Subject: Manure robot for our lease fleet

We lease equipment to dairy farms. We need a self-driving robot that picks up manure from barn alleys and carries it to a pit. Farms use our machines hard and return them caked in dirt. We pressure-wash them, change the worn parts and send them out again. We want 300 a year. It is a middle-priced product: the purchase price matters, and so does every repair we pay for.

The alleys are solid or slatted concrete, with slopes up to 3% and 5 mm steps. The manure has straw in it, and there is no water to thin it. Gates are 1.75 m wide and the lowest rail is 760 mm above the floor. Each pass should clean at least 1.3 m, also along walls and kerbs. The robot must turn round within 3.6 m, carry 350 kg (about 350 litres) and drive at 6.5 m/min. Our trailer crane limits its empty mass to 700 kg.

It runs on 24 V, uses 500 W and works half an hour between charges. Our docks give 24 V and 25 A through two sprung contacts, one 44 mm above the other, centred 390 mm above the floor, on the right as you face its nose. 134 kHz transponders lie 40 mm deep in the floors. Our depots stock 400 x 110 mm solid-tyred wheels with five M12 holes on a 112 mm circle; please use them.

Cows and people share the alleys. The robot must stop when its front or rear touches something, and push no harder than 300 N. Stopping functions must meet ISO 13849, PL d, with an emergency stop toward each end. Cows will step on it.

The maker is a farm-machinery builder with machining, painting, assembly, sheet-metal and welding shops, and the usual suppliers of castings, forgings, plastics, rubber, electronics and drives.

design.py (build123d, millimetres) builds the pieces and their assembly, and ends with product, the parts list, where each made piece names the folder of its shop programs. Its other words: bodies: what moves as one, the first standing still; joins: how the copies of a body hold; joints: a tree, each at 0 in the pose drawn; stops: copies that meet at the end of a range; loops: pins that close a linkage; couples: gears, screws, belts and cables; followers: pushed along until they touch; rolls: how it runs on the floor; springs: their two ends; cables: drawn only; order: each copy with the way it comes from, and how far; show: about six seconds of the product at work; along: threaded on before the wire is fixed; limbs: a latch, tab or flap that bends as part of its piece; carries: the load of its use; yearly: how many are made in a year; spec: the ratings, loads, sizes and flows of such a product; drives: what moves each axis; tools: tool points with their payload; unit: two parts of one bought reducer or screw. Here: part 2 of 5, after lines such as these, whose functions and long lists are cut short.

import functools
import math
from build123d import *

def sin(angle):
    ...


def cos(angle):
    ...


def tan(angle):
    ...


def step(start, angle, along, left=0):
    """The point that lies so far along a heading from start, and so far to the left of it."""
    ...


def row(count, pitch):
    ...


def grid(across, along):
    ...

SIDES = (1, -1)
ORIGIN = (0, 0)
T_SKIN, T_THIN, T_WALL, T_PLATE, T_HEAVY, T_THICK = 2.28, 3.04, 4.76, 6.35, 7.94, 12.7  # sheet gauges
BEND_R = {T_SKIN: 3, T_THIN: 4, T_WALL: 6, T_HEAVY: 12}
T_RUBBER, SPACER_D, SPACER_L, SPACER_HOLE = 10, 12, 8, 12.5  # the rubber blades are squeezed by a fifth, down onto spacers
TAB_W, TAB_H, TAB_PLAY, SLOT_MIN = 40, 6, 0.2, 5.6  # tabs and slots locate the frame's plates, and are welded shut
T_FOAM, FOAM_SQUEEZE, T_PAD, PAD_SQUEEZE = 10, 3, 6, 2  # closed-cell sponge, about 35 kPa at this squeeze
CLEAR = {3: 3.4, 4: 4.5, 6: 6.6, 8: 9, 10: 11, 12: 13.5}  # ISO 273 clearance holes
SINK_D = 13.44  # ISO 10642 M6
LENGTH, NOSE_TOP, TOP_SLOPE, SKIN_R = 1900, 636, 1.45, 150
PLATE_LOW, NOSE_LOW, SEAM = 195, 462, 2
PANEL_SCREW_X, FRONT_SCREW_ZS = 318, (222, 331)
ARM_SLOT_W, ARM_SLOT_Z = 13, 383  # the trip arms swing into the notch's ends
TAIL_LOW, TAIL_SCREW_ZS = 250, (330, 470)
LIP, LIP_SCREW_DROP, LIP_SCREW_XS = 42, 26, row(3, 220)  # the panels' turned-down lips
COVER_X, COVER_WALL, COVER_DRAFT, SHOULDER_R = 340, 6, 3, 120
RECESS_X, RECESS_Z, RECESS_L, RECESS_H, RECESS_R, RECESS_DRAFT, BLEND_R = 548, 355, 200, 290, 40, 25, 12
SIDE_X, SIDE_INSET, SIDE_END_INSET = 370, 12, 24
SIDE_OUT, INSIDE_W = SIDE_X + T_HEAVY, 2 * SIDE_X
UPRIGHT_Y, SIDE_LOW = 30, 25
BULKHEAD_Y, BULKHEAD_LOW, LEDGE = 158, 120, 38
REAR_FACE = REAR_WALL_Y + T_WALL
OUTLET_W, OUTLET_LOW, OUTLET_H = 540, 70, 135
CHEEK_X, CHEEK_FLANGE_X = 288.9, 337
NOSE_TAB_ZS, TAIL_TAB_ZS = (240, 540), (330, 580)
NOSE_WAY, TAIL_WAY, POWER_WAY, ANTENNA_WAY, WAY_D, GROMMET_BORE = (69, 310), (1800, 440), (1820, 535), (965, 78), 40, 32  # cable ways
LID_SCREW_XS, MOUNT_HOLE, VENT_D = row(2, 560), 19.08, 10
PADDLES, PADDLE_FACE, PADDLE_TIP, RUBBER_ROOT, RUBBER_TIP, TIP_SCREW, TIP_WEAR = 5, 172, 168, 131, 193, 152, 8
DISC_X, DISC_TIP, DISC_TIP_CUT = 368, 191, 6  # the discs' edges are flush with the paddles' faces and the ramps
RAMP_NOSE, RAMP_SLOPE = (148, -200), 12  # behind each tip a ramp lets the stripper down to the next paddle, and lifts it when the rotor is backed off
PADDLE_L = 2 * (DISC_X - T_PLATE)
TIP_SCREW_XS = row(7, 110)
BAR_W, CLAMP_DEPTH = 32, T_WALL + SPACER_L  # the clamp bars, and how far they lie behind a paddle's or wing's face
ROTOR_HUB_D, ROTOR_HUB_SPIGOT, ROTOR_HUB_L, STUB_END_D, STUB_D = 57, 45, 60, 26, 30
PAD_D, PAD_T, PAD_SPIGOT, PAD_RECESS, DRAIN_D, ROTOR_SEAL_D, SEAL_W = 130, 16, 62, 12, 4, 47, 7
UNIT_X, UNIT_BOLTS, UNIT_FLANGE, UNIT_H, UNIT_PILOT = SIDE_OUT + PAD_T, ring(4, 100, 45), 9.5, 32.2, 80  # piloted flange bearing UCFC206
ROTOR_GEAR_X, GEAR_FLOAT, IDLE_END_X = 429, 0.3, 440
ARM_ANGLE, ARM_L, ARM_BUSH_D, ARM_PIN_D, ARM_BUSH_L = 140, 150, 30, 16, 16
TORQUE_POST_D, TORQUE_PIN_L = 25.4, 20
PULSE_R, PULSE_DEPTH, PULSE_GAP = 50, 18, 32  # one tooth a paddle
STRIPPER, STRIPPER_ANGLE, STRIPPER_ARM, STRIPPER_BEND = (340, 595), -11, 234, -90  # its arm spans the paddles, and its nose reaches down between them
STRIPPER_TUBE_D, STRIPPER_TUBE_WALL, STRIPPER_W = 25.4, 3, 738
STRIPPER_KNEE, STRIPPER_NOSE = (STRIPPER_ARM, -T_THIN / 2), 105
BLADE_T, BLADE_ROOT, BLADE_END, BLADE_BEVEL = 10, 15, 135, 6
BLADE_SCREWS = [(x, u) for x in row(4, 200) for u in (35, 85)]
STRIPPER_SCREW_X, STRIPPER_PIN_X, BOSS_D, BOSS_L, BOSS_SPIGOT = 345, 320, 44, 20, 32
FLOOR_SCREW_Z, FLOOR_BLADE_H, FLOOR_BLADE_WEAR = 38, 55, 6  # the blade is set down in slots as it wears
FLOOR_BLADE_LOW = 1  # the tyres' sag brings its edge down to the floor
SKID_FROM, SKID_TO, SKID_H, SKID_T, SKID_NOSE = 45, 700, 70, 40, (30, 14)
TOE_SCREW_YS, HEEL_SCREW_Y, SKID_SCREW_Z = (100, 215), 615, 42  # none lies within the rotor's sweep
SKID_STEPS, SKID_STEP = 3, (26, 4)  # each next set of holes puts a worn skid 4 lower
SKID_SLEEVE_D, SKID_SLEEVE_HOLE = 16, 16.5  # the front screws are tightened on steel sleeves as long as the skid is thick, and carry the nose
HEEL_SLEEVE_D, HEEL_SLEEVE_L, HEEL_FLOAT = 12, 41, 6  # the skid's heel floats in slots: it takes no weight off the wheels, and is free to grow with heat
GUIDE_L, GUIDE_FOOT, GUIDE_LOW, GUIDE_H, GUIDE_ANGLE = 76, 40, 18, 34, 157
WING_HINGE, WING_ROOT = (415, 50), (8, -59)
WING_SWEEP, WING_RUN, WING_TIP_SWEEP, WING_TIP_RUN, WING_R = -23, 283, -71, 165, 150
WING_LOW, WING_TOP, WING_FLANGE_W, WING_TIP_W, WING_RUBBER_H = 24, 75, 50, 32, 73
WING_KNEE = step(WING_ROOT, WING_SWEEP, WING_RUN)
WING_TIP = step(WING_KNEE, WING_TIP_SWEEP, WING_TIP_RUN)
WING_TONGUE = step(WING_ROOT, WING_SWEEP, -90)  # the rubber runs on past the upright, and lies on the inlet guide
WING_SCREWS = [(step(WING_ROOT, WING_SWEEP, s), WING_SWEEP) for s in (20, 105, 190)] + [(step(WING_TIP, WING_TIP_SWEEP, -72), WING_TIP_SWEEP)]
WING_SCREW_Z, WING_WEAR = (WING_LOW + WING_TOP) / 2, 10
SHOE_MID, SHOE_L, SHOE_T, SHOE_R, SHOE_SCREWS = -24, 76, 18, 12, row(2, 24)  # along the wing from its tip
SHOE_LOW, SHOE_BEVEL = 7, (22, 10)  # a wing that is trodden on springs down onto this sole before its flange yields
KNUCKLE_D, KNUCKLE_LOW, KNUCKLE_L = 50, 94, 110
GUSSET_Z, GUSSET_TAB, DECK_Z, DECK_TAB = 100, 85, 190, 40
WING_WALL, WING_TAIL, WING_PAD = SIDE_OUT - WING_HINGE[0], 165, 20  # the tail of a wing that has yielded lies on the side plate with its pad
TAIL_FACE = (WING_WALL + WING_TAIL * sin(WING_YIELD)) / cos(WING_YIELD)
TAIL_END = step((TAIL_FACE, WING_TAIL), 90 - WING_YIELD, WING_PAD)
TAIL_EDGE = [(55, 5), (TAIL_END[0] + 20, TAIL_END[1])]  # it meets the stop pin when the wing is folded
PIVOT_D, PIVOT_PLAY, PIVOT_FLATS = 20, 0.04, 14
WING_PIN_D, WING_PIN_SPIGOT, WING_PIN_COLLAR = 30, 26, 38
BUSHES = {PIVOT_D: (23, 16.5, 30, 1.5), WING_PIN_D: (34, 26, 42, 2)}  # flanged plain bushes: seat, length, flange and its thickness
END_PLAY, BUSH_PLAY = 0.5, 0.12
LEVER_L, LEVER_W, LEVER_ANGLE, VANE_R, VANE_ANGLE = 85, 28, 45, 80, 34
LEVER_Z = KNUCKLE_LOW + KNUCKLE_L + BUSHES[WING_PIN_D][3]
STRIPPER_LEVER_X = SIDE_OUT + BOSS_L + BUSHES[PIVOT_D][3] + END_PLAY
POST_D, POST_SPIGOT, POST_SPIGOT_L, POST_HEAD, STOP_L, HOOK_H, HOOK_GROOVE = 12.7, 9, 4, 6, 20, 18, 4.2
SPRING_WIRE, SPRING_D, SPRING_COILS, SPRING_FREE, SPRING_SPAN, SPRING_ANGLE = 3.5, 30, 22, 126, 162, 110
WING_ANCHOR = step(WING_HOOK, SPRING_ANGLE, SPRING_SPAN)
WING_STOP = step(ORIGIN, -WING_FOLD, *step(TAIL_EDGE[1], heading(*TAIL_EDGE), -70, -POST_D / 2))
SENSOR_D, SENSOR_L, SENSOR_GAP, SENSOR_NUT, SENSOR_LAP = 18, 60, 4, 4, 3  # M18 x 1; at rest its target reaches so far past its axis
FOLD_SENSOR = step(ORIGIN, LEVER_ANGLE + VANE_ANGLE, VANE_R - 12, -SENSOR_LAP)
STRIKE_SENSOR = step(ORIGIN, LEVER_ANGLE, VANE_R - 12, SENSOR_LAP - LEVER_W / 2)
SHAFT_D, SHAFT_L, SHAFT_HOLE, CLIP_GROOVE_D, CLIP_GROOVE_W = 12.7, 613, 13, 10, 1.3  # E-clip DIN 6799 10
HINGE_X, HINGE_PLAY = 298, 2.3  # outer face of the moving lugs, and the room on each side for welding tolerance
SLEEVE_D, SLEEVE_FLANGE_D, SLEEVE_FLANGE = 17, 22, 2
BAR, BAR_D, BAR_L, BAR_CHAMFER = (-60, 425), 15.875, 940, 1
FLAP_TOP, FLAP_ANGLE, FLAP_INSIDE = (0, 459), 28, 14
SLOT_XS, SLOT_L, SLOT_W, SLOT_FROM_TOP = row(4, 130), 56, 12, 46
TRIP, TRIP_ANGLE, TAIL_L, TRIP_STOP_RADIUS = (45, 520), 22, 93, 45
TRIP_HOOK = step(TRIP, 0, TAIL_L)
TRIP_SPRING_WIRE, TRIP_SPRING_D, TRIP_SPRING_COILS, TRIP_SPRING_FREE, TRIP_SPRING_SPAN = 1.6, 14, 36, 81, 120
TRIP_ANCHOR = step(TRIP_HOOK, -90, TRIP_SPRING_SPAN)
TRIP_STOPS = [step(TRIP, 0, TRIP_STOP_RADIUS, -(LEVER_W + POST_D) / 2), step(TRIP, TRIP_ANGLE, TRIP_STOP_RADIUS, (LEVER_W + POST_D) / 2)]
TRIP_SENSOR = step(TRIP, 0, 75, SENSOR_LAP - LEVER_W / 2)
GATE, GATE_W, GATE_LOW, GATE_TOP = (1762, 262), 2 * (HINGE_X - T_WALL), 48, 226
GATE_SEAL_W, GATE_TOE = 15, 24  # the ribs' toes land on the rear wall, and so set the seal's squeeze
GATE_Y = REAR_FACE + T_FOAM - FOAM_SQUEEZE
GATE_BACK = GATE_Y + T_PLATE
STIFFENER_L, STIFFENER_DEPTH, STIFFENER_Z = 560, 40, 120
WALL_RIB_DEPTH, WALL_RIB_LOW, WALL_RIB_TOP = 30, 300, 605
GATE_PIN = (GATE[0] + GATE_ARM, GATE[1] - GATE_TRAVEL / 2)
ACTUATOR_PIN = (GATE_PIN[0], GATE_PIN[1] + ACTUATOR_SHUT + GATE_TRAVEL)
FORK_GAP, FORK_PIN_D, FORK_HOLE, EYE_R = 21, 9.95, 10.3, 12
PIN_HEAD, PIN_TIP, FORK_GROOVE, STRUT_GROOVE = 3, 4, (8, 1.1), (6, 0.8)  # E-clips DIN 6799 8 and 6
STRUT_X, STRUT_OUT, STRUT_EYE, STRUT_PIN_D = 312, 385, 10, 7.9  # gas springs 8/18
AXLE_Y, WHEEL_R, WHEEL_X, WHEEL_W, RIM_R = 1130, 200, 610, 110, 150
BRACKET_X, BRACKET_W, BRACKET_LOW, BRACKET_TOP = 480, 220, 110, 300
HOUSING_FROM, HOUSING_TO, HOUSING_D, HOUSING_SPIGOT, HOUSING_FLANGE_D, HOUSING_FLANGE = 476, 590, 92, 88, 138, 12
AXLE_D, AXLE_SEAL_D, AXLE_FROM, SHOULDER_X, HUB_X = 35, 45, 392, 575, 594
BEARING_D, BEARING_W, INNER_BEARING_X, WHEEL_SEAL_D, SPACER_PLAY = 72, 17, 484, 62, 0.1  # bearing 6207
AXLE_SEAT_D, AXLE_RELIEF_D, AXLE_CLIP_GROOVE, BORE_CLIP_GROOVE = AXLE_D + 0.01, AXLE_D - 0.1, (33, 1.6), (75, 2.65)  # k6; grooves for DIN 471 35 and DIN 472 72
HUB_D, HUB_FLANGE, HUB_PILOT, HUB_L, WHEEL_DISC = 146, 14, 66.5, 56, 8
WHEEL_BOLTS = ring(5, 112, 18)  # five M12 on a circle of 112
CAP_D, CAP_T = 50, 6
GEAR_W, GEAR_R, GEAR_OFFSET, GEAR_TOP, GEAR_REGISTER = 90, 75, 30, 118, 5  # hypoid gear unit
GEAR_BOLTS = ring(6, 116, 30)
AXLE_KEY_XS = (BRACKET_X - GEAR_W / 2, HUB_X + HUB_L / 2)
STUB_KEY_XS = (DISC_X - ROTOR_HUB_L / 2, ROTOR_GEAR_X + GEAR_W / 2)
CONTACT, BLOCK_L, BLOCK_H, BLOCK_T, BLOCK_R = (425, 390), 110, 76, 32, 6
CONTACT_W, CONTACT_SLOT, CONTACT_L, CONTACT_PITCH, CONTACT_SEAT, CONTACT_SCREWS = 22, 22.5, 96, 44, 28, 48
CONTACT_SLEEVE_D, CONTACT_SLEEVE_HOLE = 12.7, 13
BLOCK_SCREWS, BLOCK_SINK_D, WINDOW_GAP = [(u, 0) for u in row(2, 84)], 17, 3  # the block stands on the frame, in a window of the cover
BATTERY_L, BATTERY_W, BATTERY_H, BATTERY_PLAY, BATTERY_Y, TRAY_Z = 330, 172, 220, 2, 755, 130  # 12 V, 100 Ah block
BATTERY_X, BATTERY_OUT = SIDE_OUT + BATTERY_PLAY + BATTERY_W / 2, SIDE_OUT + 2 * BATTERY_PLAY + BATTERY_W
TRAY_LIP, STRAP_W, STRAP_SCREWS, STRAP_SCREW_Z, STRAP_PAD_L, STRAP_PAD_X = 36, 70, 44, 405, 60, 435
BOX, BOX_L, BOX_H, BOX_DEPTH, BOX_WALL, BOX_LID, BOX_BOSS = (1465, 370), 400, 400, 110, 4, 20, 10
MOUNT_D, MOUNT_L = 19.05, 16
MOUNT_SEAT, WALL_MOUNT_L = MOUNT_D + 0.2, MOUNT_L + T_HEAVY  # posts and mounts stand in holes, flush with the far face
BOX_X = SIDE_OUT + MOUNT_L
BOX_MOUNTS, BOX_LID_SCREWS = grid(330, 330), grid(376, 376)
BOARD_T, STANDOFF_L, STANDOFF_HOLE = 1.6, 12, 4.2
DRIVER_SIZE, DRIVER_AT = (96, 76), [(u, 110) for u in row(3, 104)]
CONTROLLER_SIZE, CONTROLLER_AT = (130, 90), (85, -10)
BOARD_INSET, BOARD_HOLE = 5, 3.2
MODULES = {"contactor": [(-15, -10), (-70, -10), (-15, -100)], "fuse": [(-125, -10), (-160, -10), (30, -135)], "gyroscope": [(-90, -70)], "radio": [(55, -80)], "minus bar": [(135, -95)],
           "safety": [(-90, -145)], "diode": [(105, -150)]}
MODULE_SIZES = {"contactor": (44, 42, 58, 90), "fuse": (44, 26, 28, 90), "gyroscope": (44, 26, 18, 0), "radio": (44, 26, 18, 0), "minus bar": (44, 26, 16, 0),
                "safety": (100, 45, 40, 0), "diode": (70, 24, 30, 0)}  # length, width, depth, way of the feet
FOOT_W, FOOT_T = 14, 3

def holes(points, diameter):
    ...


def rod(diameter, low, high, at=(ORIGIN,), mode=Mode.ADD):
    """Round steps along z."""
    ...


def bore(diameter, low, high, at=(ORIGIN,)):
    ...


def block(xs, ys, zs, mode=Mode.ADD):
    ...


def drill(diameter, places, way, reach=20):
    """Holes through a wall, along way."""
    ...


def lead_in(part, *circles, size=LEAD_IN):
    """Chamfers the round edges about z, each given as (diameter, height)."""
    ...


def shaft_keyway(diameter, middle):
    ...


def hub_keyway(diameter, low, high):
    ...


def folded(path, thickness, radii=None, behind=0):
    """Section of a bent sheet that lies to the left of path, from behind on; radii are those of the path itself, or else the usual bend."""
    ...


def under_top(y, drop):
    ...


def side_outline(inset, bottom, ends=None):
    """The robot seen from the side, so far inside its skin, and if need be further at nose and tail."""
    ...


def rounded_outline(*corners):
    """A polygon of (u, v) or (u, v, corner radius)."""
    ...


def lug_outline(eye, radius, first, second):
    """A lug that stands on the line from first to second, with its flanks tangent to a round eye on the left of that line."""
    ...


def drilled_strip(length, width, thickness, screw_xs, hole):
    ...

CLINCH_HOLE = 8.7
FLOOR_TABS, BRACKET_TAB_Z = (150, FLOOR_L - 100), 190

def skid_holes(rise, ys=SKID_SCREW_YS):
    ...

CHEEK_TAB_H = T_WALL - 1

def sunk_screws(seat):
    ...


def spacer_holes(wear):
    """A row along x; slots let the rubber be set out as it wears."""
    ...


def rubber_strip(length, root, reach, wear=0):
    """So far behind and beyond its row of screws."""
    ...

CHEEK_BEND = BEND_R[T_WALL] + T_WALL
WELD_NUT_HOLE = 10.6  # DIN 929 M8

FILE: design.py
def make_right_nose_cheek():
    inner, flange_top = CHEEK_X - T_WALL, ARM_SLOT_Z - 10
    with BuildPart() as cheek:
        with BuildSketch(Plane.YZ.offset(inner)):
            add(side_outline(T_SKIN, PLATE_LOW))
            Polygon((T_SKIN + CHEEK_BEND + 5, PLATE_LOW), (BULKHEAD_Y, PLATE_LOW), under_top(BULKHEAD_Y, LIP + 4), under_top(BULKHEAD_Y - 14, LIP + 4), under_top(BULKHEAD_Y - 14, -5),
                    under_top(0, -5), (0, NOSE_LOW + 14), (TRIP[0], NOSE_LOW + 14), (TRIP[0], flange_top + 10), (T_SKIN + CHEEK_BEND + 5, flange_top + 10), align=None, mode=Mode.INTERSECT)
            with Locations(*[(BULKHEAD_Y, z) for z in NOSE_TAB_ZS]):
                Rectangle(2 * CHEEK_TAB_H, TAB_W)
            holes([TRIP], SHAFT_HOLE)
            holes([*TRIP_STOPS, TRIP_ANCHOR], POST_SPIGOT + 0.2)
            holes([TRIP_SENSOR], SENSOR_D)
            holes([NOSE_WAY], WAY_D)
        extrude(amount=T_WALL)
        with BuildSketch(Plane.XY.offset(PLATE_LOW)):
            add(folded([(inner, TRIP[0]), (inner, T_SKIN), (CHEEK_FLANGE_X, T_SKIN)], T_WALL))
        extrude(amount=flange_top - PLATE_LOW)
        drill(WELD_NUT_HOLE, [(PANEL_SCREW_X, 0, z) for z in FRONT_SCREW_ZS], (0, 1, 0))
    return cheek.part


def make_right_tail_cheek():
    inner, face, low = CHEEK_X - T_WALL, LENGTH - T_SKIN, GATE[1] - 18
    flange = (TAIL_SCREW_ZS[0] - 25, TAIL_SCREW_ZS[1] + 25)
    with BuildPart() as cheek:
        with BuildSketch(Plane.YZ.offset(inner)):
            add(side_outline(T_SKIN, low))
            Polygon((REAR_FACE, low), (face - CHEEK_BEND - 5, low), (face - CHEEK_BEND - 5, flange[1] + 10), (LENGTH, flange[1] + 10), under_top(LENGTH, -5), under_top(REAR_FACE + 14, -5),
                    under_top(REAR_FACE + 14, LIP + 4), under_top(REAR_FACE, LIP + 4), align=None, mode=Mode.INTERSECT)
            with Locations(*[(REAR_FACE, z) for z in TAIL_TAB_ZS]):
                Rectangle(2 * CHEEK_TAB_H, TAB_W)
            holes([GATE], SHAFT_HOLE)
            holes([TAIL_WAY, POWER_WAY], WAY_D)
        extrude(amount=T_WALL)
        with BuildSketch(Plane.XY.offset(flange[0])):
            add(folded([(CHEEK_FLANGE_X, face), (inner, face), (inner, face - 40)], T_WALL))
        extrude(amount=flange[1] - flange[0])
        drill(WELD_NUT_HOLE, [(PANEL_SCREW_X, LENGTH, z) for z in TAIL_SCREW_ZS], (0, 1, 0))
    return cheek.part


def make_left_nose_cheek():
    return mirror(make_right_nose_cheek(), about=Plane.YZ)


def make_left_tail_cheek():
    return mirror(make_right_tail_cheek(), about=Plane.YZ)


@functools.cache
def make_inlet_guide():
    with BuildPart() as guide:
        with BuildSketch():
            add(folded([step(ORIGIN, GUIDE_ANGLE, GUIDE_L), ORIGIN, (0, GUIDE_FOOT)], T_THIN))
        extrude(amount=GUIDE_H / 2, both=True)
    return guide.part


COVER_POST_L, TAP_DEPTH = RECESS_X - COVER_WALL - SIDE_OUT, {6: 15, 8: 22, 12: 30}


def tapped_end(diameter, end, way=-1):
    """A blind thread in an end face, with the tap drill's run-out and point."""
    depth, core = TAP_DEPTH[diameter], diameter - {6: 1, 8: 1.2, 12: 1.8}[diameter]
    bore(diameter, end, end + way * depth)
    bore(core, end, end + way * (depth + diameter / 2))


@functools.cache
def make_cover_post():  # two more carry the contact block
    with BuildPart() as post:
        rod(MOUNT_D, -T_HEAVY, COVER_POST_L)
        tapped_end(8, COVER_POST_L)
    return post.part


@functools.cache
def make_mount():  # a tapped boss for a screw of the rear lid
    with BuildPart() as mount:
        rod(MOUNT_D, 0, MOUNT_L)
        bore(6, 0, MOUNT_L)
    return mount.part


@functools.cache
def make_wall_mount():  # a blind boss, wherever an M6 screw goes into a wall of the frame
    with BuildPart() as mount:
        rod(MOUNT_D, -WALL_MOUNT_L, 0)
        tapped_end(6, 0)
    return mount.part


@functools.cache
def make_stop_pin():
    with BuildPart() as pin:
        rod(POST_D, 0, STOP_L)
        rod(POST_SPIGOT, -POST_SPIGOT_L, 0)
        lead_in(pin, (POST_D, STOP_L), (POST_SPIGOT, -POST_SPIGOT_L))
    return pin.part


@functools.cache
def spring_post(height):
    """A pin with a groove for a spring's hook at that height."""
    with BuildPart() as post:
        rod(POST_SPIGOT, -POST_SPIGOT_L, height + POST_HEAD)
        rod(POST_D, 0, height - HOOK_GROOVE / 2)
        rod(POST_D, height + HOOK_GROOVE / 2, height + POST_HEAD)
        lead_in(post, (POST_D, height + POST_HEAD), (POST_SPIGOT, -POST_SPIGOT_L))
    return post.part


def make_hook_post():
    return spring_post(HOOK_H)


def make_wing_anchor():
    return spring_post(LEVER_Z + HOOK_H - DECK_Z)


def make_stripper_anchor():
    return spring_post(STRIPPER_LEVER_X + T_PLATE + HOOK_H - SIDE_OUT)


def make_trip_anchor():
    return spring_post(HINGE_X + HOOK_H - CHEEK_X)


def coil(wire, diameter, span):
    """A tension spring between two posts so far apart."""
    with BuildPart() as spring:
        rod(diameter, 0, span - POST_D)
        bore(diameter - 2 * wire, 0, span - POST_D)
    return spring.part


@functools.cache
def make_lever_spring():
    return coil(SPRING_WIRE, SPRING_D, SPRING_SPAN)


@functools.cache
def make_trip_spring():
    return coil(TRIP_SPRING_WIRE, TRIP_SPRING_D, TRIP_SPRING_SPAN)


@functools.cache
def make_battery_tray():
    with BuildPart() as tray:
        with BuildSketch(Plane.XZ):
            lip = BATTERY_OUT + BEND_R[T_THIN] + T_THIN
            add(folded([(SIDE_OUT, 0), (lip, 0), (lip, TRAY_LIP)], T_THIN))
        extrude(amount=BATTERY_L / 2 + BATTERY_PLAY + T_THIN, both=True)
    return tray.part


@functools.cache
def make_tray_end():
    with BuildPart() as end:
        with BuildSketch(Plane.XZ):
            add(rounded_outline((SIDE_OUT, T_THIN), (BATTERY_OUT, T_THIN), (BATTERY_OUT, TRAY_LIP, 6), (SIDE_OUT + 20, 3.5 * TRAY_LIP, 10), (SIDE_OUT, 3.5 * TRAY_LIP)))
        extrude(amount=T_THIN / 2, both=True)
    return end.part


BATTERY_TOP = TRAY_Z + T_THIN + BATTERY_H
STRAP_Z = BATTERY_TOP + T_PAD - PAD_SQUEEZE


@functools.cache
def make_battery_strap():
    with BuildPart() as strap:
        with BuildSketch(Plane.XZ):
            add(folded([(BOX_X, STRAP_SCREW_Z + 14), (BOX_X, STRAP_Z), (BATTERY_OUT, STRAP_Z), (BATTERY_OUT, STRAP_Z - 30)], T_THIN))
        extrude(amount=STRAP_W / 2, both=True)
        with BuildSketch(Plane.YZ.offset(BOX_X)):
            with Locations(*[(y, STRAP_SCREW_Z) for y in row(2, STRAP_SCREWS)]):
                SlotCenterToCenter(6, CLEAR[6], rotation=90)  # it is set to the battery's height
        extrude(amount=T_THIN, mode=Mode.SUBTRACT)
    return strap.part


@functools.cache
def make_strap_pad():
    with BuildPart() as pad:
        with BuildSketch():
            RectangleRounded(STRAP_PAD_L, STRAP_W - 6, 5)
        extrude(amount=-T_PAD)
    return pad.part


# ---------------------------------------------------------------- floor blade and skids

TOE_HOLES = skid_holes(SKID_STEP[1], TOE_SCREW_YS)
HEEL_SLOTS = [(y, SKID_SCREW_Z - HEEL_FLOAT, z) for y, z in skid_holes(SKID_STEP[1], [HEEL_SCREW_Y])]  # place, lower and upper centre


def make_floor_blade():  # what it wipes up rises over the trough's lip to the paddles; its ears reach under the side plates to the skids
    edge, ear, under = SIDE_X - 0.5, SIDE_OUT - 0.5, SIDE_LOW - 1
    half = [(ear, FLOOR_BLADE_LOW, 2), (ear, under, 2), (edge, under, 1), (edge, FLOOR_BLADE_H, 2)]
    with BuildPart() as blade:
        with BuildSketch():
            with Locations((0, -FLOOR_SCREW_Z)):
                add(rounded_outline(*half, *[(-x, z, r) for x, z, r in half[::-1]]))
            spacer_holes(FLOOR_BLADE_WEAR)
        extrude(amount=T_RUBBER)
    return blade.part


@functools.cache
def make_skid():
    run, rise = SKID_NOSE
    with BuildPart() as skid:
        with BuildSketch(Plane.YZ):
            add(rounded_outline((SKID_FROM, SKID_H, 5), (SKID_FROM, rise, 5), (SKID_FROM + run, 0, 20), (SKID_TO - run, 0, 20), (SKID_TO, rise, 5), (SKID_TO, SKID_H, 5)))
            holes(TOE_HOLES, SKID_SLEEVE_HOLE)
            for y, low, high in HEEL_SLOTS:
                with Locations((y, (low + high) / 2)):
                    SlotCenterToCenter(high - low, SKID_SLEEVE_HOLE, rotation=90, mode=Mode.SUBTRACT)
        extrude(amount=SKID_T / 2, both=True)
    return skid.part


# ---------------------------------------------------------------- rotor; a paddle faces +x and trails toward -y

PITCH = 360 / PADDLES


def on_next_paddle(start, angle, gap=0):
    """Where a line from start at that heading comes within gap of the following paddle's face."""
    return step(start, angle, (PADDLE_FACE + gap - step(ORIGIN, PITCH, *start)[0]) / cos(angle + PITCH))


def make_rotor_disc():
    tooth = [(*on_next_paddle(RAMP_NOSE, 180 - RAMP_SLOPE), 4), (*RAMP_NOSE, BEND_R[T_SKIN] + T_SKIN), (PADDLE_FACE - DISC_TIP_CUT, -DISC_TIP, 10), (PADDLE_FACE, -PADDLE_TIP, 8)]
    with BuildPart() as disc:
        with BuildSketch():
            add(rounded_outline(*[(*step(ORIGIN, k * PITCH, u, v), r) for k in range(PADDLES) for u, v, r in tooth]))
            holes([ORIGIN], ROTOR_HUB_SPIGOT + 0.2)
        extrude(amount=T_PLATE / 2, both=True)
    return disc.part


@functools.cache
def make_paddle():
    lead = (PADDLE_FACE - T_WALL - PADDLE_FACE * cos(PITCH)) / sin(PITCH)
    with BuildPart() as paddle:
        with BuildSketch():
            with Locations((0, -PADDLE_TIP)):
                Rectangle(PADDLE_L, PADDLE_TIP + lead, align=(Align.CENTER, Align.MIN))
            holes([(0, lead / 2)], VENT_D)  # the hollow under the ramp breathes into the drum while it is welded
        extrude(amount=T_WALL)
        sunk_screws(Pos(0, -TIP_SCREW, T_WALL))
    return paddle.part


@functools.cache
def make_return_ramp():  # it stands on the following paddle, and leaves a slot for the tip's rubber and clamp bar
    foot = on_next_paddle(RAMP_NOSE, 180 - RAMP_SLOPE, T_SKIN * sin(PITCH - RAMP_SLOPE))
    root = on_next_paddle(RAMP_NOSE, 90, T_SKIN * cos(PITCH))
    with BuildPart() as ramp:
        with BuildSketch():
            add(folded([foot, RAMP_NOSE, root], T_SKIN))
        extrude(amount=PADDLE_L / 2, both=True)
    return ramp.part


@functools.cache
def make_paddle_tip():
    return rubber_strip(PADDLE_L - 1, TIP_SCREW - RUBBER_ROOT, RUBBER_TIP - TIP_SCREW, TIP_WEAR)


@functools.cache
def make_tip_clamp():  # also on the floor blade and the check flap
    return drilled_strip(PADDLE_L - 20, BAR_W, T_HEAVY, TIP_SCREW_XS, 6)


@functools.cache
def make_rotor_hub():  # both are bored in line once the drum is welded
    with BuildPart() as hub:
        rod(ROTOR_HUB_D, -ROTOR_HUB_L, -T_PLATE)
        rod(ROTOR_HUB_SPIGOT, -T_PLATE, 0)
        bore(STUB_END_D, -ROTOR_HUB_L, 0)
        lead_in(hub, (STUB_END_D, 0), (ROTOR_HUB_SPIGOT, 0), (ROTOR_HUB_D, -ROTOR_HUB_L))
        hub_keyway(STUB_END_D, -ROTOR_HUB_L, 0)
    return hub.part


SLIP = 0.03  # off a shaft that slides into its hub


def stub_shaft(end_x, keyed):
    """From the rotor's hub out to end_x; z = 0 is its shoulder."""
    with BuildPart() as stub:
        rod(STUB_END_D - SLIP, 2 - ROTOR_HUB_L, 0)
        rod(STUB_D - SLIP, 0, end_x - DISC_X)
        lead_in(stub, (STUB_END_D - SLIP, 2 - ROTOR_HUB_L), (STUB_D - SLIP, end_x - DISC_X), size=1)
        tapped_end(12, end_x - DISC_X)
        for diameter, x in list(zip((STUB_END_D, STUB_D), STUB_KEY_XS))[:keyed]:
            add(shaft_keyway(diameter, x - DISC_X), mode=Mode.SUBTRACT)
    return stub.part


DRIVE_END_X = ROTOR_GEAR_X + GEAR_W + GEAR_FLOAT


def make_drive_stub():
    return stub_shaft(DRIVE_END_X, 2)


def make_idle_stub():
    return stub_shaft(IDLE_END_X, 1)


SEAL_FACE = PAD_T - PAD_RECESS
DRAIN_Z = SEAL_FACE + DRAIN_D / 2 + 0.5


@functools.cache
def make_bearing_pad():  # faced and bored in line with its twin once the frame is welded; the room between seal and bearing drains downward
    with BuildPart() as pad:
        rod(PAD_D, 0, PAD_T)
        rod(PAD_SPIGOT, -T_HEAVY, 0)
        bore(STUB_D + 10, -T_HEAVY, PAD_T)
        bore(ROTOR_SEAL_D, SEAL_FACE - SEAL_W, PAD_T)
        bore(UNIT_PILOT, SEAL_FACE, PAD_T)
        lead_in(pad, (ROTOR_SEAL_D, SEAL_FACE), (UNIT_PILOT, PAD_T), (PAD_D, PAD_T), (PAD_SPIGOT, -T_HEAVY))
        bore(10, 0, PAD_T, UNIT_BOLTS)
        drill(DRAIN_D, [(0, -PAD_D / 2, DRAIN_Z)], (0, 1, 0), (PAD_D - UNIT_PILOT) / 2 + 2)
    return pad.part


def make_gear_spacer():
    length = ROTOR_GEAR_X + GEAR_REGISTER - UNIT_X - UNIT_H
    with BuildPart() as spacer:
        rod(38, 0, length)
        bore(STUB_D + 0.2, 0, length)
        lead_in(spacer, (STUB_D + 0.2, length), (38, length))
    return spacer.part


@functools.cache
def make_end_cap():
    with BuildPart() as cap:
        rod(CAP_D, 0, CAP_T)
        bore(CLEAR[12], 0, CAP_T)
        lead_in(cap, (CAP_D, CAP_T), size=1)
    return cap.part


ARM_EYE, ARM_BOLTS = step(ORIGIN, ARM_ANGLE, ARM_L), GEAR_BOLTS[::2]


def make_torque_arm():
    with BuildPart() as arm:
        with BuildSketch():
            Circle(GEAR_R - 1)
            add(lug_outline(ARM_EYE, ARM_BUSH_D / 2 + 10, step(ORIGIN, ARM_ANGLE + 90, 60), step(ORIGIN, ARM_ANGLE - 90, 60)))
            holes([ORIGIN], 60)
            holes(ARM_BOLTS, CLEAR[10])
            holes([ARM_EYE], ARM_BUSH_D)
        extrude(amount=T_PLATE)
    return arm.part


ARM_BUSH_X = ROTOR_GEAR_X - (T_PLATE + ARM_BUSH_L) / 2


def make_torque_post():
    shoulder = ARM_BUSH_X - SIDE_OUT - END_PLAY
    with BuildPart() as post:
        rod(TORQUE_POST_D, -T_HEAVY, shoulder)
        rod(ARM_PIN_D - 0.1, shoulder, shoulder + TORQUE_PIN_L)
        lead_in(post, (ARM_PIN_D - 0.1, shoulder + TORQUE_PIN_L), size=1)
    return post.part


def make_pulse_disc():
    with BuildPart() as disc:
        with BuildSketch():
            Circle(PULSE_R)
            with PolarLocations(PULSE_R, PADDLES):
                RectangleRounded(2 * PULSE_DEPTH, PULSE_GAP, 3, mode=Mode.SUBTRACT)
            holes([ORIGIN], CLEAR[12])
        extrude(amount=T_PLATE)
    return disc.part


PULSE_X = IDLE_END_X + T_PLATE / 2


def make_pulse_bracket():
    with BuildPart() as bracket:
        with BuildSketch():
            add(lug_outline((PULSE_X, 0), 18, (SIDE_OUT, 25), (SIDE_OUT, -25)))
            holes([(PULSE_X, 0)], SENSOR_D)
        extrude(amount=T_WALL)
    return bracket.part


# ---------------------------------------------------------------- stripper; y runs from its pivot along its arm


PIN_SEAT_L = STRIPPER_W / 2 - STRIPPER_PIN_X + 5
NOSE_AT = Pos(0, *STRIPPER_KNEE) * Rot(STRIPPER_BEND, 0, 0)  # y runs down the nose, and the blade lies below z = 0


def make_stripper_tube():
    with BuildPart() as tube:
        with BuildSketch(Plane.YZ):
            Circle(STRIPPER_TUBE_D / 2)
            holes([ORIGIN], STRIPPER_TUBE_D - 2 * STRIPPER_TUBE_WALL)
        extrude(amount=STRIPPER_W / 2, both=True)
        drill(PIVOT_D, [(s * STRIPPER_W / 2, 0, 0) for s in SIDES], (1, 0, 0), PIN_SEAT_L)
        drill(CLEAR[6], [(s * STRIPPER_SCREW_X, 0, STRIPPER_TUBE_D / 2) for s in SIDES], (0, 0, 1), 8)
    return tube.part

def make_stripper_plate():
    with BuildPart() as plate:
        with BuildSketch(Plane.YZ):
            add(folded([(STRIPPER_TUBE_D / 2, STRIPPER_KNEE[1]), STRIPPER_KNEE, step(STRIPPER_KNEE, STRIPPER_BEND, STRIPPER_NOSE)], T_THIN))
        extrude(amount=STRIPPER_W / 2 - 1, both=True)
        drill(CLEAR[6], [(NOSE_AT * Pos(*at)).position for at in BLADE_SCREWS], Plane(NOSE_AT).z_dir, 5)
    return plate.part


def make_stripper_blade():
    with BuildPart() as blade:
        block(row(2, STRIPPER_W - 2), (BLADE_ROOT, BLADE_END), (0, BLADE_T))
        chamfer(blade.edges().group_by(Axis.Y)[-1].sort_by(Axis.Z)[-1], BLADE_BEVEL)
        with Locations(Rot(0, 180, 0)):
            with Locations(*BLADE_SCREWS):
                CounterSinkHole(CLEAR[6] / 2, SINK_D / 2, counter_sink_angle=90)
    return blade.part


def lever_end(seat):
    """The end of a pivot pin: two flats for the lever, which seats at that height, and a thread for its screw."""
    for s in SIDES:
        block(row(2, PIVOT_D), (s * PIVOT_FLATS / 2, s * PIVOT_D), (seat, seat + T_PLATE), Mode.SUBTRACT)
    tapped_end(8, seat + T_PLATE - END_PLAY)


STRIPPER_PIN_SEAT = STRIPPER_LEVER_X - STRIPPER_PIN_X
STRIPPER_PIN_TURN = STRIPPER_ANGLE + 180  # from the lever to the cross screw


@functools.cache
def stripper_pin(side):
    with BuildPart() as pin:
        rod(PIVOT_D - PIVOT_PLAY, 0, STRIPPER_PIN_SEAT + T_PLATE - END_PLAY)
        lead_in(pin, (PIVOT_D - PIVOT_PLAY, 0), size=1)
        lever_end(STRIPPER_PIN_SEAT)
        drill(6, [(0, 0, STRIPPER_SCREW_X - STRIPPER_PIN_X)], (*step(ORIGIN, side * STRIPPER_PIN_TURN, 1), 0))
    return pin.part


def make_right_stripper_pin():
    return stripper_pin(1)


def make_left_stripper_pin():
    return stripper_pin(-1)


@functools.cache
def make_stripper_boss():
    seat = BUSHES[PIVOT_D][0]
    with BuildPart() as boss:
        rod(BOSS_D, 0, BOSS_L)
        rod(BOSS_SPIGOT, -T_HEAVY, 0)
        bore(seat, -T_HEAVY, BOSS_L)
        lead_in(boss, (seat, BOSS_L), (BOSS_D, BOSS_L), (BOSS_SPIGOT, -T_HEAVY))
    return boss.part


def lever(vane):
    with BuildPart() as part:
        with BuildSketch():
            SlotCenterPoint((LEVER_L / 2, 0), (LEVER_L, 0), LEVER_W)
            Circle(PIVOT_D)
            if vane:
                add(rounded_outline(ORIGIN, step(ORIGIN, 0, VANE_R), (*step(ORIGIN, VANE_ANGLE / 2, VANE_R / cos(VANE_ANGLE / 2)), 40), (*step(ORIGIN, VANE_ANGLE, VANE_R), 3)))
            holes([(LEVER_L, 0)], POST_SPIGOT + 0.2)
        extrude(amount=T_PLATE / 2, both=True)
        with BuildSketch():
            Circle(PIVOT_D / 2 + 0.1)
            Rectangle(2 * PIVOT_D, PIVOT_FLATS + 0.15, mode=Mode.INTERSECT)
        extrude(amount=T_PLATE, both=True, mode=Mode.SUBTRACT)
    return part.part


@functools.cache
def make_lever():
    return lever(vane=False)


@functools.cache
def make_wing_lever():  # one edge of its vane leaves a sensor when the wing folds, the other when it yields
    return lever(vane=True)


# ---------------------------------------------------------------- wings; the hinge is the origin, and each flat piece is turned over for the other side


def wing_layer(behind, thickness, height, root=WING_ROOT):
    with BuildPart() as layer:
        with BuildSketch():
            add(folded([root, WING_KNEE, WING_TIP], thickness, {1: WING_R}, behind))
        extrude(amount=height / 2, both=True)
    return layer.part


def wing_holes(diameter):
    for point, angle in WING_SCREWS:
        drill(diameter, [(*point, 0)], (*step(ORIGIN, angle + 90, 1), 0), 25)


@functools.cache
def make_wing_plate():
    with BuildPart() as plate:
        add(wing_layer(0, T_WALL, WING_TOP - WING_LOW))
        wing_holes(CLEAR[8])
    return plate.part


@functools.cache
def make_wing_blade():
    with BuildPart() as blade:
        add(wing_layer(T_WALL, T_RUBBER, WING_RUBBER_H, WING_TONGUE))
        for point, angle in WING_SCREWS:
            with BuildSketch(Plane((*point, WING_SCREW_Z + (WING_WEAR - WING_RUBBER_H) / 2), x_dir=(0, 0, 1), z_dir=(*step(ORIGIN, angle + 90, 1), 0))):
                SlotCenterToCenter(WING_WEAR, SPACER_HOLE)  # it is set down as it wears
            extrude(amount=25, mode=Mode.SUBTRACT)
    return blade.part


def make_left_wing_blade():
    return mirror(make_wing_blade(), about=Plane.YZ)


SHOE = step(WING_TIP, WING_TIP_SWEEP, SHOE_MID, CLAMP_DEPTH + T_HEAVY)
SHOE_AT = Pos(*SHOE) * Rot(0, 0, WING_TIP_SWEEP)  # x runs along the wing, and y outward


@functools.cache
def make_wing_clamp():
    with BuildPart() as band:
        add(wing_layer(CLAMP_DEPTH, T_HEAVY, BAR_W))
        wing_holes(8)
        drill(6, [(SHOE_AT * Pos(X=along)).position for along in SHOE_SCREWS], Plane(SHOE_AT).y_dir)
    return band.part


@functools.cache
def make_wing_shoe():  # it meets a wall before the steel does, and slides along it; the flange bears on its top
    half, (run, rise) = SHOE_L / 2, SHOE_BEVEL
    side = [(half - run, SHOE_LOW, 20), (half, SHOE_LOW + rise, 5), (half, WING_TOP, 2)]
    with BuildPart() as shoe:
        with BuildSketch(Plane.XZ):
            add(rounded_outline(*side, *[(-x, z, r) for x, z, r in side[::-1]]))
        extrude(amount=-SHOE_T)
        with BuildSketch():
            add(rounded_outline((-half, 0), (half, 0), (half, SHOE_T, SHOE_R), (-half, SHOE_T, SHOE_R)))
        extrude(amount=WING_TOP, mode=Mode.INTERSECT)
        with Locations(*[Pos(along, SHOE_T, WING_SCREW_Z) * Rot(-90, 0, 0) for along in SHOE_SCREWS]):
            CounterSinkHole(CLEAR[6] / 2, SINK_D / 2, counter_sink_angle=90)
    return shoe.part


@functools.cache
def make_wing_flange():  # it widens toward the hinge, where it carries the wing alone
    back_knee = step(WING_KNEE, WING_SWEEP, WING_FLANGE_W * tan((WING_SWEEP - WING_TIP_SWEEP) / 2) + 5, WING_FLANGE_W)
    with BuildPart() as flange:
        with BuildSketch():
            add(rounded_outline((*WING_ROOT, 3), (*WING_KNEE, WING_R), (*WING_TIP, 3), (*step(WING_TIP, WING_TIP_SWEEP, 0, WING_TIP_W), 8), (*back_knee, WING_R),
                                (*TAIL_EDGE[0], 40), (*TAIL_EDGE[1], 8), (*TAIL_END, 2), (TAIL_FACE, WING_TAIL),
                                (TAIL_FACE, 70, 30), (-KNUCKLE_D / 2, 20, 25), (-KNUCKLE_D / 2, -20, 25)))
            holes([ORIGIN], WING_PIN_SPIGOT + 0.2)
        extrude(amount=T_THICK / 2, both=True)
    return flange.part


WING_PIN_Z = WING_TOP + T_THICK
WING_COLLAR = KNUCKLE_LOW - BUSHES[WING_PIN_D][3] - END_PLAY - WING_PIN_Z


@functools.cache
def make_wing_pin():
    seat = LEVER_Z - WING_PIN_Z
    with BuildPart() as pin:
        rod(WING_PIN_SPIGOT, -T_THICK, 0)
        rod(WING_PIN_COLLAR, 0, WING_COLLAR)
        rod(WING_PIN_D - PIVOT_PLAY, 0, seat)
        rod(PIVOT_D - PIVOT_PLAY, 0, seat + T_PLATE - END_PLAY)
        lead_in(pin, (WING_PIN_SPIGOT, -T_THICK), (WING_PIN_D - PIVOT_PLAY, seat), (PIVOT_D - PIVOT_PLAY, seat + T_PLATE - END_PLAY))
        lever_end(seat)
    return pin.part


@functools.cache
def make_wing_knuckle():
    seat = BUSHES[WING_PIN_D][0]
    with BuildPart() as knuckle:
        rod(KNUCKLE_D, 0, KNUCKLE_L)
        bore(seat, 0, KNUCKLE_L)
        lead_in(knuckle, *[(d, z) for d in (seat, KNUCKLE_D) for z in (0, KNUCKLE_L)])
    return knuckle.part


def wall_tab(along):
    with Locations((WING_WALL, along)):
        Rectangle(2 * TAB_H, TAB_W)


@functools.cache
def make_wing_gusset():  # holds the knuckle and the stop pin
    with BuildPart() as gusset:
        with BuildSketch():
            add(rounded_outline((WING_WALL, UPRIGHT_Y - WING_HINGE[1]), (25, -46, 30), (WING_STOP[0] + 26, WING_STOP[1] + 14, 14), (WING_WALL, GUSSET_TAB + TAB_W)))
            wall_tab(GUSSET_TAB)
            holes([ORIGIN], KNUCKLE_D + 0.2)
            holes([WING_STOP], POST_SPIGOT + 0.2)
        extrude(amount=T_PLATE / 2, both=True)
    return gusset.part


@functools.cache
def make_wing_deck():  # holds the knuckle, the two sensors and the spring's anchor
    rear, edge = WING_ANCHOR[1] + 18, STRIKE_SENSOR[0] + SENSOR_D
    with BuildPart() as deck:
        with BuildSketch():
            add(rounded_outline((WING_WALL, -32), (26, -32, 20), (edge, 10, 30), (edge, 60, 20), (WING_ANCHOR[0] + 18, rear, 16), (WING_WALL, rear)))
            wall_tab(DECK_TAB)
            holes([ORIGIN], KNUCKLE_D + 0.2)
            holes([WING_ANCHOR], POST_SPIGOT + 0.2)
            holes([FOLD_SENSOR, STRIKE_SENSOR], SENSOR_D)
        extrude(amount=T_PLATE / 2, both=True)
    return deck.part


# ---------------------------------------------------------------- trip bar


def make_trip_bar():
    with BuildPart() as bar:
        rod(BAR_D, -BAR_L / 2, BAR_L / 2)
        lead_in(bar, (BAR_D, -BAR_L / 2), (BAR_D, BAR_L / 2), size=BAR_CHAMFER)
    return bar.part


FLAP_REACH = Vector(*step(ORIGIN, -FLAP_ANGLE, BAR[0] - FLAP_TOP[0], BAR[1] - FLAP_TOP[1]))  # the bar's middle, along and above the flap
FLAP_EDGE = FLAP_REACH.X + BAR_D / 2


def make_trip_flap():
    with BuildPart() as flap:
        with BuildSketch():
            with Locations((0, FLAP_EDGE)):
                Rectangle(2 * HINGE_X, FLAP_INSIDE - FLAP_EDGE, align=(Align.CENTER, Align.MIN))
            with Locations(*[(x, -SLOT_FROM_TOP) for x in SLOT_XS]):
                SlotOverall(SLOT_L, SLOT_W, mode=Mode.SUBTRACT)
        extrude(amount=-T_THIN)
    return flap.part


@functools.cache
def make_trip_arm():
    def under(along, depth):
        return step(FLAP_TOP, FLAP_ANGLE, along, -T_THIN - depth)

    half = LEVER_W / 2
    with BuildPart() as arm:
        with BuildSketch(Plane.YZ):
            add(rounded_outline(under(FLAP_REACH.X, 0), under(FLAP_REACH.X, 13), (*under(40, 20), 20), (TRIP[0] + half + 4, TRIP[1] - half, 5), (TRIP_HOOK[0] + half, TRIP[1] - half, half - 1),
                                (TRIP_HOOK[0] + half, TRIP[1] + half, half - 1), (TRIP[0] - half - 4, TRIP[1] + half, half), under(FLAP_INSIDE + 8, 0)))
            holes([BAR], BAR_D + 0.2)
            holes([TRIP], SLEEVE_D)
            holes([TRIP_HOOK], POST_SPIGOT + 0.2)
        extrude(amount=T_WALL / 2, both=True)
    return arm.part


CLIP_XS = (HINGE_X + 0.1, CHEEK_X - T_WALL - 0.1 - CLIP_GROOVE_W)


@functools.cache
def make_hinge_shaft():
    with BuildPart() as shaft:
        rod(SHAFT_D, -SHAFT_L / 2, SHAFT_L / 2)
        lead_in(shaft, (SHAFT_D, -SHAFT_L / 2), (SHAFT_D, SHAFT_L / 2), size=1)
        for x in CLIP_XS:
            bore(2 * SHAFT_D, x, x + CLIP_GROOVE_W)
        rod(CLIP_GROOVE_D, 2 - SHAFT_L / 2, SHAFT_L / 2 - 2)
    return shaft.part


@functools.cache
def make_hinge_sleeve():
    with BuildPart() as sleeve:
        rod(SLEEVE_FLANGE_D, -SLEEVE_FLANGE, 0)
        rod(SLEEVE_D + 0.06, 0, T_WALL)
        bore(SHAFT_D + 0.2, -SLEEVE_FLANGE, T_WALL)
        lead_in(sleeve, (SLEEVE_D + 0.06, T_WALL), (SHAFT_D + 0.2, T_WALL))
    return sleeve.part


def headed_pin(diameter, grip, groove, groove_width):
    """A pin for an E-clip DIN 6799 of that groove."""
    with BuildPart() as pin:
        rod(diameter + 4, 0, PIN_HEAD)
        rod(diameter, -grip, 0)
        rod(groove, -grip - groove_width, -grip)
        rod(diameter, -grip - PIN_TIP, -grip - groove_width)
        lead_in(pin, (diameter, -grip - PIN_TIP))
    return pin.part


FORK_GRIP, STRUT_GRIP = FORK_GAP + 2 * T_WALL + END_PLAY, T_PLATE + STRUT_EYE + END_PLAY


@functools.cache
def make_fork_pin():
    return headed_pin(FORK_PIN_D, FORK_GRIP, *FORK_GROOVE)


@functools.cache
def make_strut_pin():
    return headed_pin(STRUT_PIN_D, STRUT_GRIP, *STRUT_GROOVE)


# ---------------------------------------------------------------- gate


def make_gate_flap():
    with BuildPart() as flap:
        with BuildSketch(Plane.XZ):
            with Locations((0, (GATE_LOW + GATE_TOP) / 2)):
                Rectangle(GATE_W, GATE_TOP - GATE_LOW)
        extrude(amount=-T_PLATE)
    return flap.part


def make_gate_seal():
    with BuildPart() as seal:
        with BuildSketch():
            RectangleRounded(OUTLET_W + 2 * GATE_SEAL_W, OUTLET_H + 2 * GATE_SEAL_W, 10 + GATE_SEAL_W)
            RectangleRounded(OUTLET_W, OUTLET_H, 10, mode=Mode.SUBTRACT)
        extrude(amount=T_FOAM)
    return seal.part


@functools.cache
def make_gate_rib():
    eye = GATE[0] - GATE_Y
    with BuildPart() as rib:
        with BuildSketch(Plane.YZ):
            add(rounded_outline((REAR_FACE, GATE_LOW, 2), (GATE_BACK + 12, GATE_LOW, 5), (GATE[0] + eye, STIFFENER_Z, 30), (GATE[0] + eye, GATE[1] + eye, eye - 1), (GATE_Y, GATE[1] + eye, eye - 1),
                                (GATE_Y, GATE_LOW + GATE_TOE + 10), (REAR_FACE, GATE_LOW + GATE_TOE, 2)))
            holes([GATE], SLEEVE_D)
        extrude(amount=T_WALL / 2, both=True)
    return rib.part


@functools.cache
def make_gate_stiffener():  # two on the flap, and one on the wall above the outlet
    with BuildPart() as bar:
        with BuildSketch():
            half = STIFFENER_L / 2
            add(rounded_outline((-half, 0), (half, 0), (half, STIFFENER_DEPTH, 20), (-half, STIFFENER_DEPTH, 20)))
        extrude(amount=-T_PLATE)
    return bar.part


@functools.cache
def make_gate_lever():
    top, edge = GATE_TOP - T_PLATE, GATE_BACK + STIFFENER_DEPTH
    with BuildPart() as lever:
        with BuildSketch(Plane.YZ):
            Polygon((GATE_BACK, STIFFENER_Z), (edge, STIFFENER_Z), (edge, top), (GATE_BACK, top), align=None)
            add(lug_outline(GATE_PIN, EYE_R, (edge, top), (edge, STIFFENER_Z)))
            holes([GATE_PIN], FORK_HOLE)
        extrude(amount=T_WALL / 2, both=True)
    return lever.part


@functools.cache
def make_actuator_lug():  # it runs on down the wall as a rib
    edge = REAR_FACE + WALL_RIB_DEPTH
    with BuildPart() as lug:
        with BuildSketch(Plane.YZ):
            add(rounded_outline((REAR_FACE, WALL_RIB_LOW), (edge, WALL_RIB_LOW), (edge, WALL_RIB_TOP, 15), (REAR_FACE, WALL_RIB_TOP)))
            add(lug_outline(ACTUATOR_PIN, EYE_R, (edge, WALL_RIB_TOP - 25), (edge, ACTUATOR_PIN[1] - 10)))
            holes([ACTUATOR_PIN], FORK_HOLE)
        extrude(amount=T_WALL / 2, both=True)
    return lug.part


# ---------------------------------------------------------------- wheel drives; z runs outward along the axle from the robot's middle

HOUSING_X = BRACKET_X + T_HEAVY
WHEEL_SEAL_X = HOUSING_TO - SEAL_W - 2


@functools.cache
def make_drive_bracket():
    half = BRACKET_W / 2 + T_HEAVY
    with BuildPart() as bracket:
        with BuildSketch(Plane.XZ.offset(WHEEL_R - BRACKET_LOW)):
            add(folded([(half, SIDE_OUT), (half, HOUSING_X), (-half, HOUSING_X), (-half, SIDE_OUT)], T_HEAVY))
        extrude(amount=BRACKET_LOW - BRACKET_TOP)
        for s in SIDES:
            block((s * half, s * (half - T_HEAVY)), [BRACKET_TAB_Z - WHEEL_R + v for v in row(2, TAB_W)], (SIDE_OUT - TAB_H, SIDE_OUT))
        bore(HOUSING_SPIGOT + 0.3, BRACKET_X, HOUSING_X)
        bore(CLEAR[10], BRACKET_X, HOUSING_X, GEAR_BOLTS)
    return bracket.part


@functools.cache
def make_axle_housing():
    with BuildPart() as housing:
        rod(HOUSING_SPIGOT - 0.05, HOUSING_FROM, HOUSING_X)
        rod(HOUSING_FLANGE_D, HOUSING_X, HOUSING_X + HOUSING_FLANGE)
        rod(HOUSING_D, HOUSING_X, HOUSING_TO)
        bore(WHEEL_SEAL_D - 6, HOUSING_FROM, HOUSING_TO)
        bore(BEARING_D, HOUSING_FROM, SHOULDER_X)
        bore(WHEEL_SEAL_D, WHEEL_SEAL_X, HOUSING_TO)
        lead_in(housing, (HOUSING_SPIGOT - 0.05, HOUSING_FROM), (BEARING_D, HOUSING_FROM), (WHEEL_SEAL_D, HOUSING_TO), (HOUSING_D, HOUSING_TO), size=1)
        bore(BORE_CLIP_GROOVE[0], INNER_BEARING_X - BORE_CLIP_GROOVE[1], INNER_BEARING_X)
        bore(CLEAR[10], HOUSING_X, HOUSING_X + HOUSING_FLANGE, GEAR_BOLTS)
    return housing.part


@functools.cache
def make_bearing_spacer():  # between the inner rings
    length = SHOULDER_X - INNER_BEARING_X - 2 * BEARING_W
    with BuildPart() as spacer:
        rod(AXLE_SEAL_D, 0, length)
        bore(AXLE_D + 0.2, 0, length)
        lead_in(spacer, (AXLE_D + 0.2, length))
    return spacer.part


@functools.cache
def make_outer_spacer():  # between the outer rings, a little shorter, so that the bearings aren't strained
    length = SHOULDER_X - INNER_BEARING_X - 2 * BEARING_W - SPACER_PLAY
    with BuildPart() as spacer:
        rod(BEARING_D - 0.2, 0, length)
        bore(BEARING_D - 8, 0, length)
        lead_in(spacer, (BEARING_D - 0.2, length))
    return spacer.part


AXLE_TO = HUB_X + HUB_L - 1
AXLE_SEATS = [(x, x + BEARING_W) for x in (INNER_BEARING_X, SHOULDER_X - BEARING_W)]


@functools.cache
def make_axle():
    with BuildPart() as axle:
        rod(AXLE_D - SLIP, AXLE_FROM, INNER_BEARING_X - AXLE_CLIP_GROOVE[1])
        rod(AXLE_CLIP_GROOVE[0], AXLE_FROM + 10, INNER_BEARING_X)
        rod(AXLE_RELIEF_D, INNER_BEARING_X, SHOULDER_X)
        for seat in AXLE_SEATS:
            rod(AXLE_SEAT_D, *seat)
        rod(AXLE_SEAL_D, SHOULDER_X, HUB_X)
        rod(AXLE_D - SLIP, HUB_X, AXLE_TO)
        lead_in(axle, (AXLE_D - SLIP, AXLE_FROM), (AXLE_D - SLIP, AXLE_TO), (AXLE_SEAL_D, HUB_X), size=1)
        tapped_end(12, AXLE_TO)
        for x in AXLE_KEY_XS:
            add(shaft_keyway(AXLE_D, x), mode=Mode.SUBTRACT)
    return axle.part


@functools.cache
def make_wheel_hub():
    with BuildPart() as hub:
        rod(HUB_D, 0, HUB_FLANGE)
        rod(HUB_PILOT, 0, HUB_L)
        bore(AXLE_D, 0, HUB_L)
        lead_in(hub, (AXLE_D, 0), (HUB_PILOT, HUB_L), (HUB_D, 0), size=1)
        hub_keyway(AXLE_D, 0, HUB_L)
        bore(12, 0, HUB_FLANGE, WHEEL_BOLTS)
    return hub.part


# ---------------------------------------------------------------- electrics


def make_contact_block():
    with BuildPart() as body:
        with BuildSketch():
            RectangleRounded(BLOCK_L, BLOCK_H, BLOCK_R)
            holes(grid(CONTACT_SCREWS, CONTACT_PITCH), CONTACT_SLEEVE_HOLE)
            holes(BLOCK_SCREWS, SPACER_HOLE)
        extrude(amount=BLOCK_T)
        bore(BLOCK_SINK_D, SPACER_L, BLOCK_T, BLOCK_SCREWS)
        for v in row(2, CONTACT_PITCH):
            block(row(2, BLOCK_L), (v - CONTACT_SLOT / 2, v + CONTACT_SLOT / 2), (CONTACT_SEAT, BLOCK_T), Mode.SUBTRACT)
    return body.part


@functools.cache
def make_charging_contact():
    with BuildPart() as contact:
        with BuildSketch():
            RectangleRounded(CONTACT_L, CONTACT_W, 4)
        extrude(amount=-T_PLATE)
        with Locations(*[(u, 0) for u in row(2, CONTACT_SCREWS)]):
            CounterSinkHole(CLEAR[6] / 2, SINK_D / 2, counter_sink_angle=90)
    return contact.part


@functools.cache
def make_contact_sleeve():  # it carries the current and the screw's load from the contact to the lug, past the plastic
    with BuildPart() as sleeve:
        rod(CONTACT_SLEEVE_D, 0, CONTACT_SEAT)
        bore(CLEAR[6], 0, CONTACT_SEAT)
    return sleeve.part


def module_feet(kind, at=ORIGIN):
    length, _, _, way = MODULE_SIZES[kind]
    return [step(at, way, along) for along in row(2, length + FOOT_W)]


def board_holes(size, at=ORIGIN):
    return [(at[0] + u, at[1] + v) for u, v in grid(size[0] - 2 * BOARD_INSET, size[1] - 2 * BOARD_INSET)]


STANDOFFS = [point for at in DRIVER_AT for point in board_holes(DRIVER_SIZE, at)] + board_holes(CONTROLLER_SIZE, CONTROLLER_AT)
MODULE_SCREWS = [foot for kind, places in MODULES.items() for at in places for foot in module_feet(kind, at)]


def make_mounting_plate():
    with BuildPart() as plate:
        with BuildSketch():
            RectangleRounded(BOX_L - 44, BOX_H - 44, 6)
            holes(BOX_MOUNTS, CLEAR[6])
            holes(STANDOFFS, STANDOFF_HOLE)
            holes(MODULE_SCREWS, 4)
        extrude(amount=T_WALL)
    return plate.part


def bare_board(size):
    with BuildPart() as board:
        with BuildSketch():
            Rectangle(*size)
            holes(board_holes(size), BOARD_HOLE)
        extrude(amount=BOARD_T)
    return board.part


@functools.cache
def make_driver_board():
    return bare_board(DRIVER_SIZE)


def make_controller_board():
    return bare_board(CONTROLLER_SIZE)


# ---------------------------------------------------------------- bought parts

HEADS = {  # across, high, key
    "ISO4762": {4: (7, 4, 3), 6: (10, 6, 5), 8: (13, 8, 6), 10: (16, 10, 8)},
    "ISO7380": {6: (10.5, 3.3, 4), 8: (14, 4.4, 5)},
    "ISO4017": {8: (13, 5.3, 0), 10: (16, 6.4, 0), 12: (18, 7.5, 0)},
    "ISO10642": {6: (SINK_D, 0, 4)},
    "ISO7045": {3: (5.6, 2.4, 2)},
}
FASTENERS = {
    "Paddle screw": ("ISO10642", 6, 20), "Wing screw": ("ISO7380", 8, 20), "Panel screw": ("ISO7380", 8, 16), "Cover screw": ("ISO7380", 8, 25), "Lid screw": ("ISO7380", 6, 16),
    "Isolator screw": ("ISO4762", 6, 20), "Edge screw": ("ISO4762", 6, 12), "Bearing screw": ("ISO4762", 10, 25), "Housing screw": ("ISO4762", 10, 35), "Motor screw": ("ISO4762", 6, 20), "Lever screw": ("ISO4762", 8, 16),
    "Stripper cross screw": ("ISO4762", 6, 20), "Lip screw": ("ISO4762", 6, 12), "Box screw": ("ISO4762", 6, 25), "Strap screw": ("ISO4762", 6, 16), "Box lid screw": ("ISO4762", 4, 30),
    "Antenna screw": ("ISO4762", 6, 45), "Distributor screw": ("ISO4762", 6, 35), "Module screw": ("ISO4762", 4, 8), "Block screw": ("ISO4762", 8, 22), "Clip screw": ("ISO4762", 6, 12),
    "Skid screw": ("ISO4017", 8, 50), "Torque arm screw": ("ISO4017", 10, 20), "Wheel bolt": ("ISO4017", 12, 25), "End screw": ("ISO4017", 12, 30),
    "Stripper blade screw": ("ISO10642", 6, 25), "Shoe screw": ("ISO10642", 6, 25), "Contact screw": ("ISO10642", 6, 45), "Board screw": ("ISO7045", 3, 6),
}


def hexagon(across, low, high, mode=Mode.ADD):
    add(extrude(Pos(0, 0, low) * hex_face(across), high - low, mode=Mode.PRIVATE), mode=mode)


def hex_face(across):
    with BuildSketch() as face:
        RegularPolygon(across / 2, 6, major_radius=False)
    return face.sketch


@functools.cache
def make_screw(name):
    kind, diameter, length = FASTENERS[name]
    across, high, key = HEADS[kind][diameter]
    with BuildPart() as screw:
        rod(diameter, -length, 0)
        lead_in(screw, (diameter, -length), size=diameter / 12)
        if kind == "ISO4017":
            hexagon(across, 0, high)
        elif kind == "ISO10642":
            Cone(diameter / 2, across / 2, (across - diameter) / 2, align=(Align.CENTER, Align.CENTER, Align.MAX))
        else:
            rod(across, 0, high)
            fillet(screw.edges().group_by(Axis.Z)[-1], high * (0.1 if kind == "ISO4762" else 0.8))
        if key:
            hexagon(key, high - 0.6 * key, high, Mode.SUBTRACT)
    return screw.part


@functools.cache
def make_ring(inside, outside, high):
    """Washers, spacers and standoffs."""
    with BuildPart() as part:
        rod(outside, 0, high)
        bore(inside, 0, high)
    return part.part


@functools.cache
def make_nut(diameter, across, high, collar=0):
    with BuildPart() as nut:
        hexagon(across, 0, high)
        rod(across - 0.6, 0, high + collar)
        bore(diameter, 0, high + collar)
    return nut.part


@functools.cache
def make_clinch_nut():
    with BuildPart() as nut:
        rod(11, 0, 4)
        rod(CLINCH_HOLE, -0.9, 0)
        bore(6, -0.9, 4)
    return nut.part


WELD_NUT_H = 6.5


@functools.cache
def make_weld_nut():
    with BuildPart() as nut:
        hexagon(14, 0, WELD_NUT_H)
        rod(WELD_NUT_HOLE - 0.15, -0.4, 0)
        bore(8, -0.4, WELD_NUT_H)
    return nut.part


@functools.cache
def make_e_clip(groove, outside, thickness):
    with BuildPart() as clip:
        with BuildSketch():
            Circle(outside / 2)
            holes([ORIGIN], groove)
            Rectangle(outside, 0.86 * groove, align=(Align.MIN, Align.CENTER), mode=Mode.SUBTRACT)
        extrude(amount=thickness)
    return clip.part
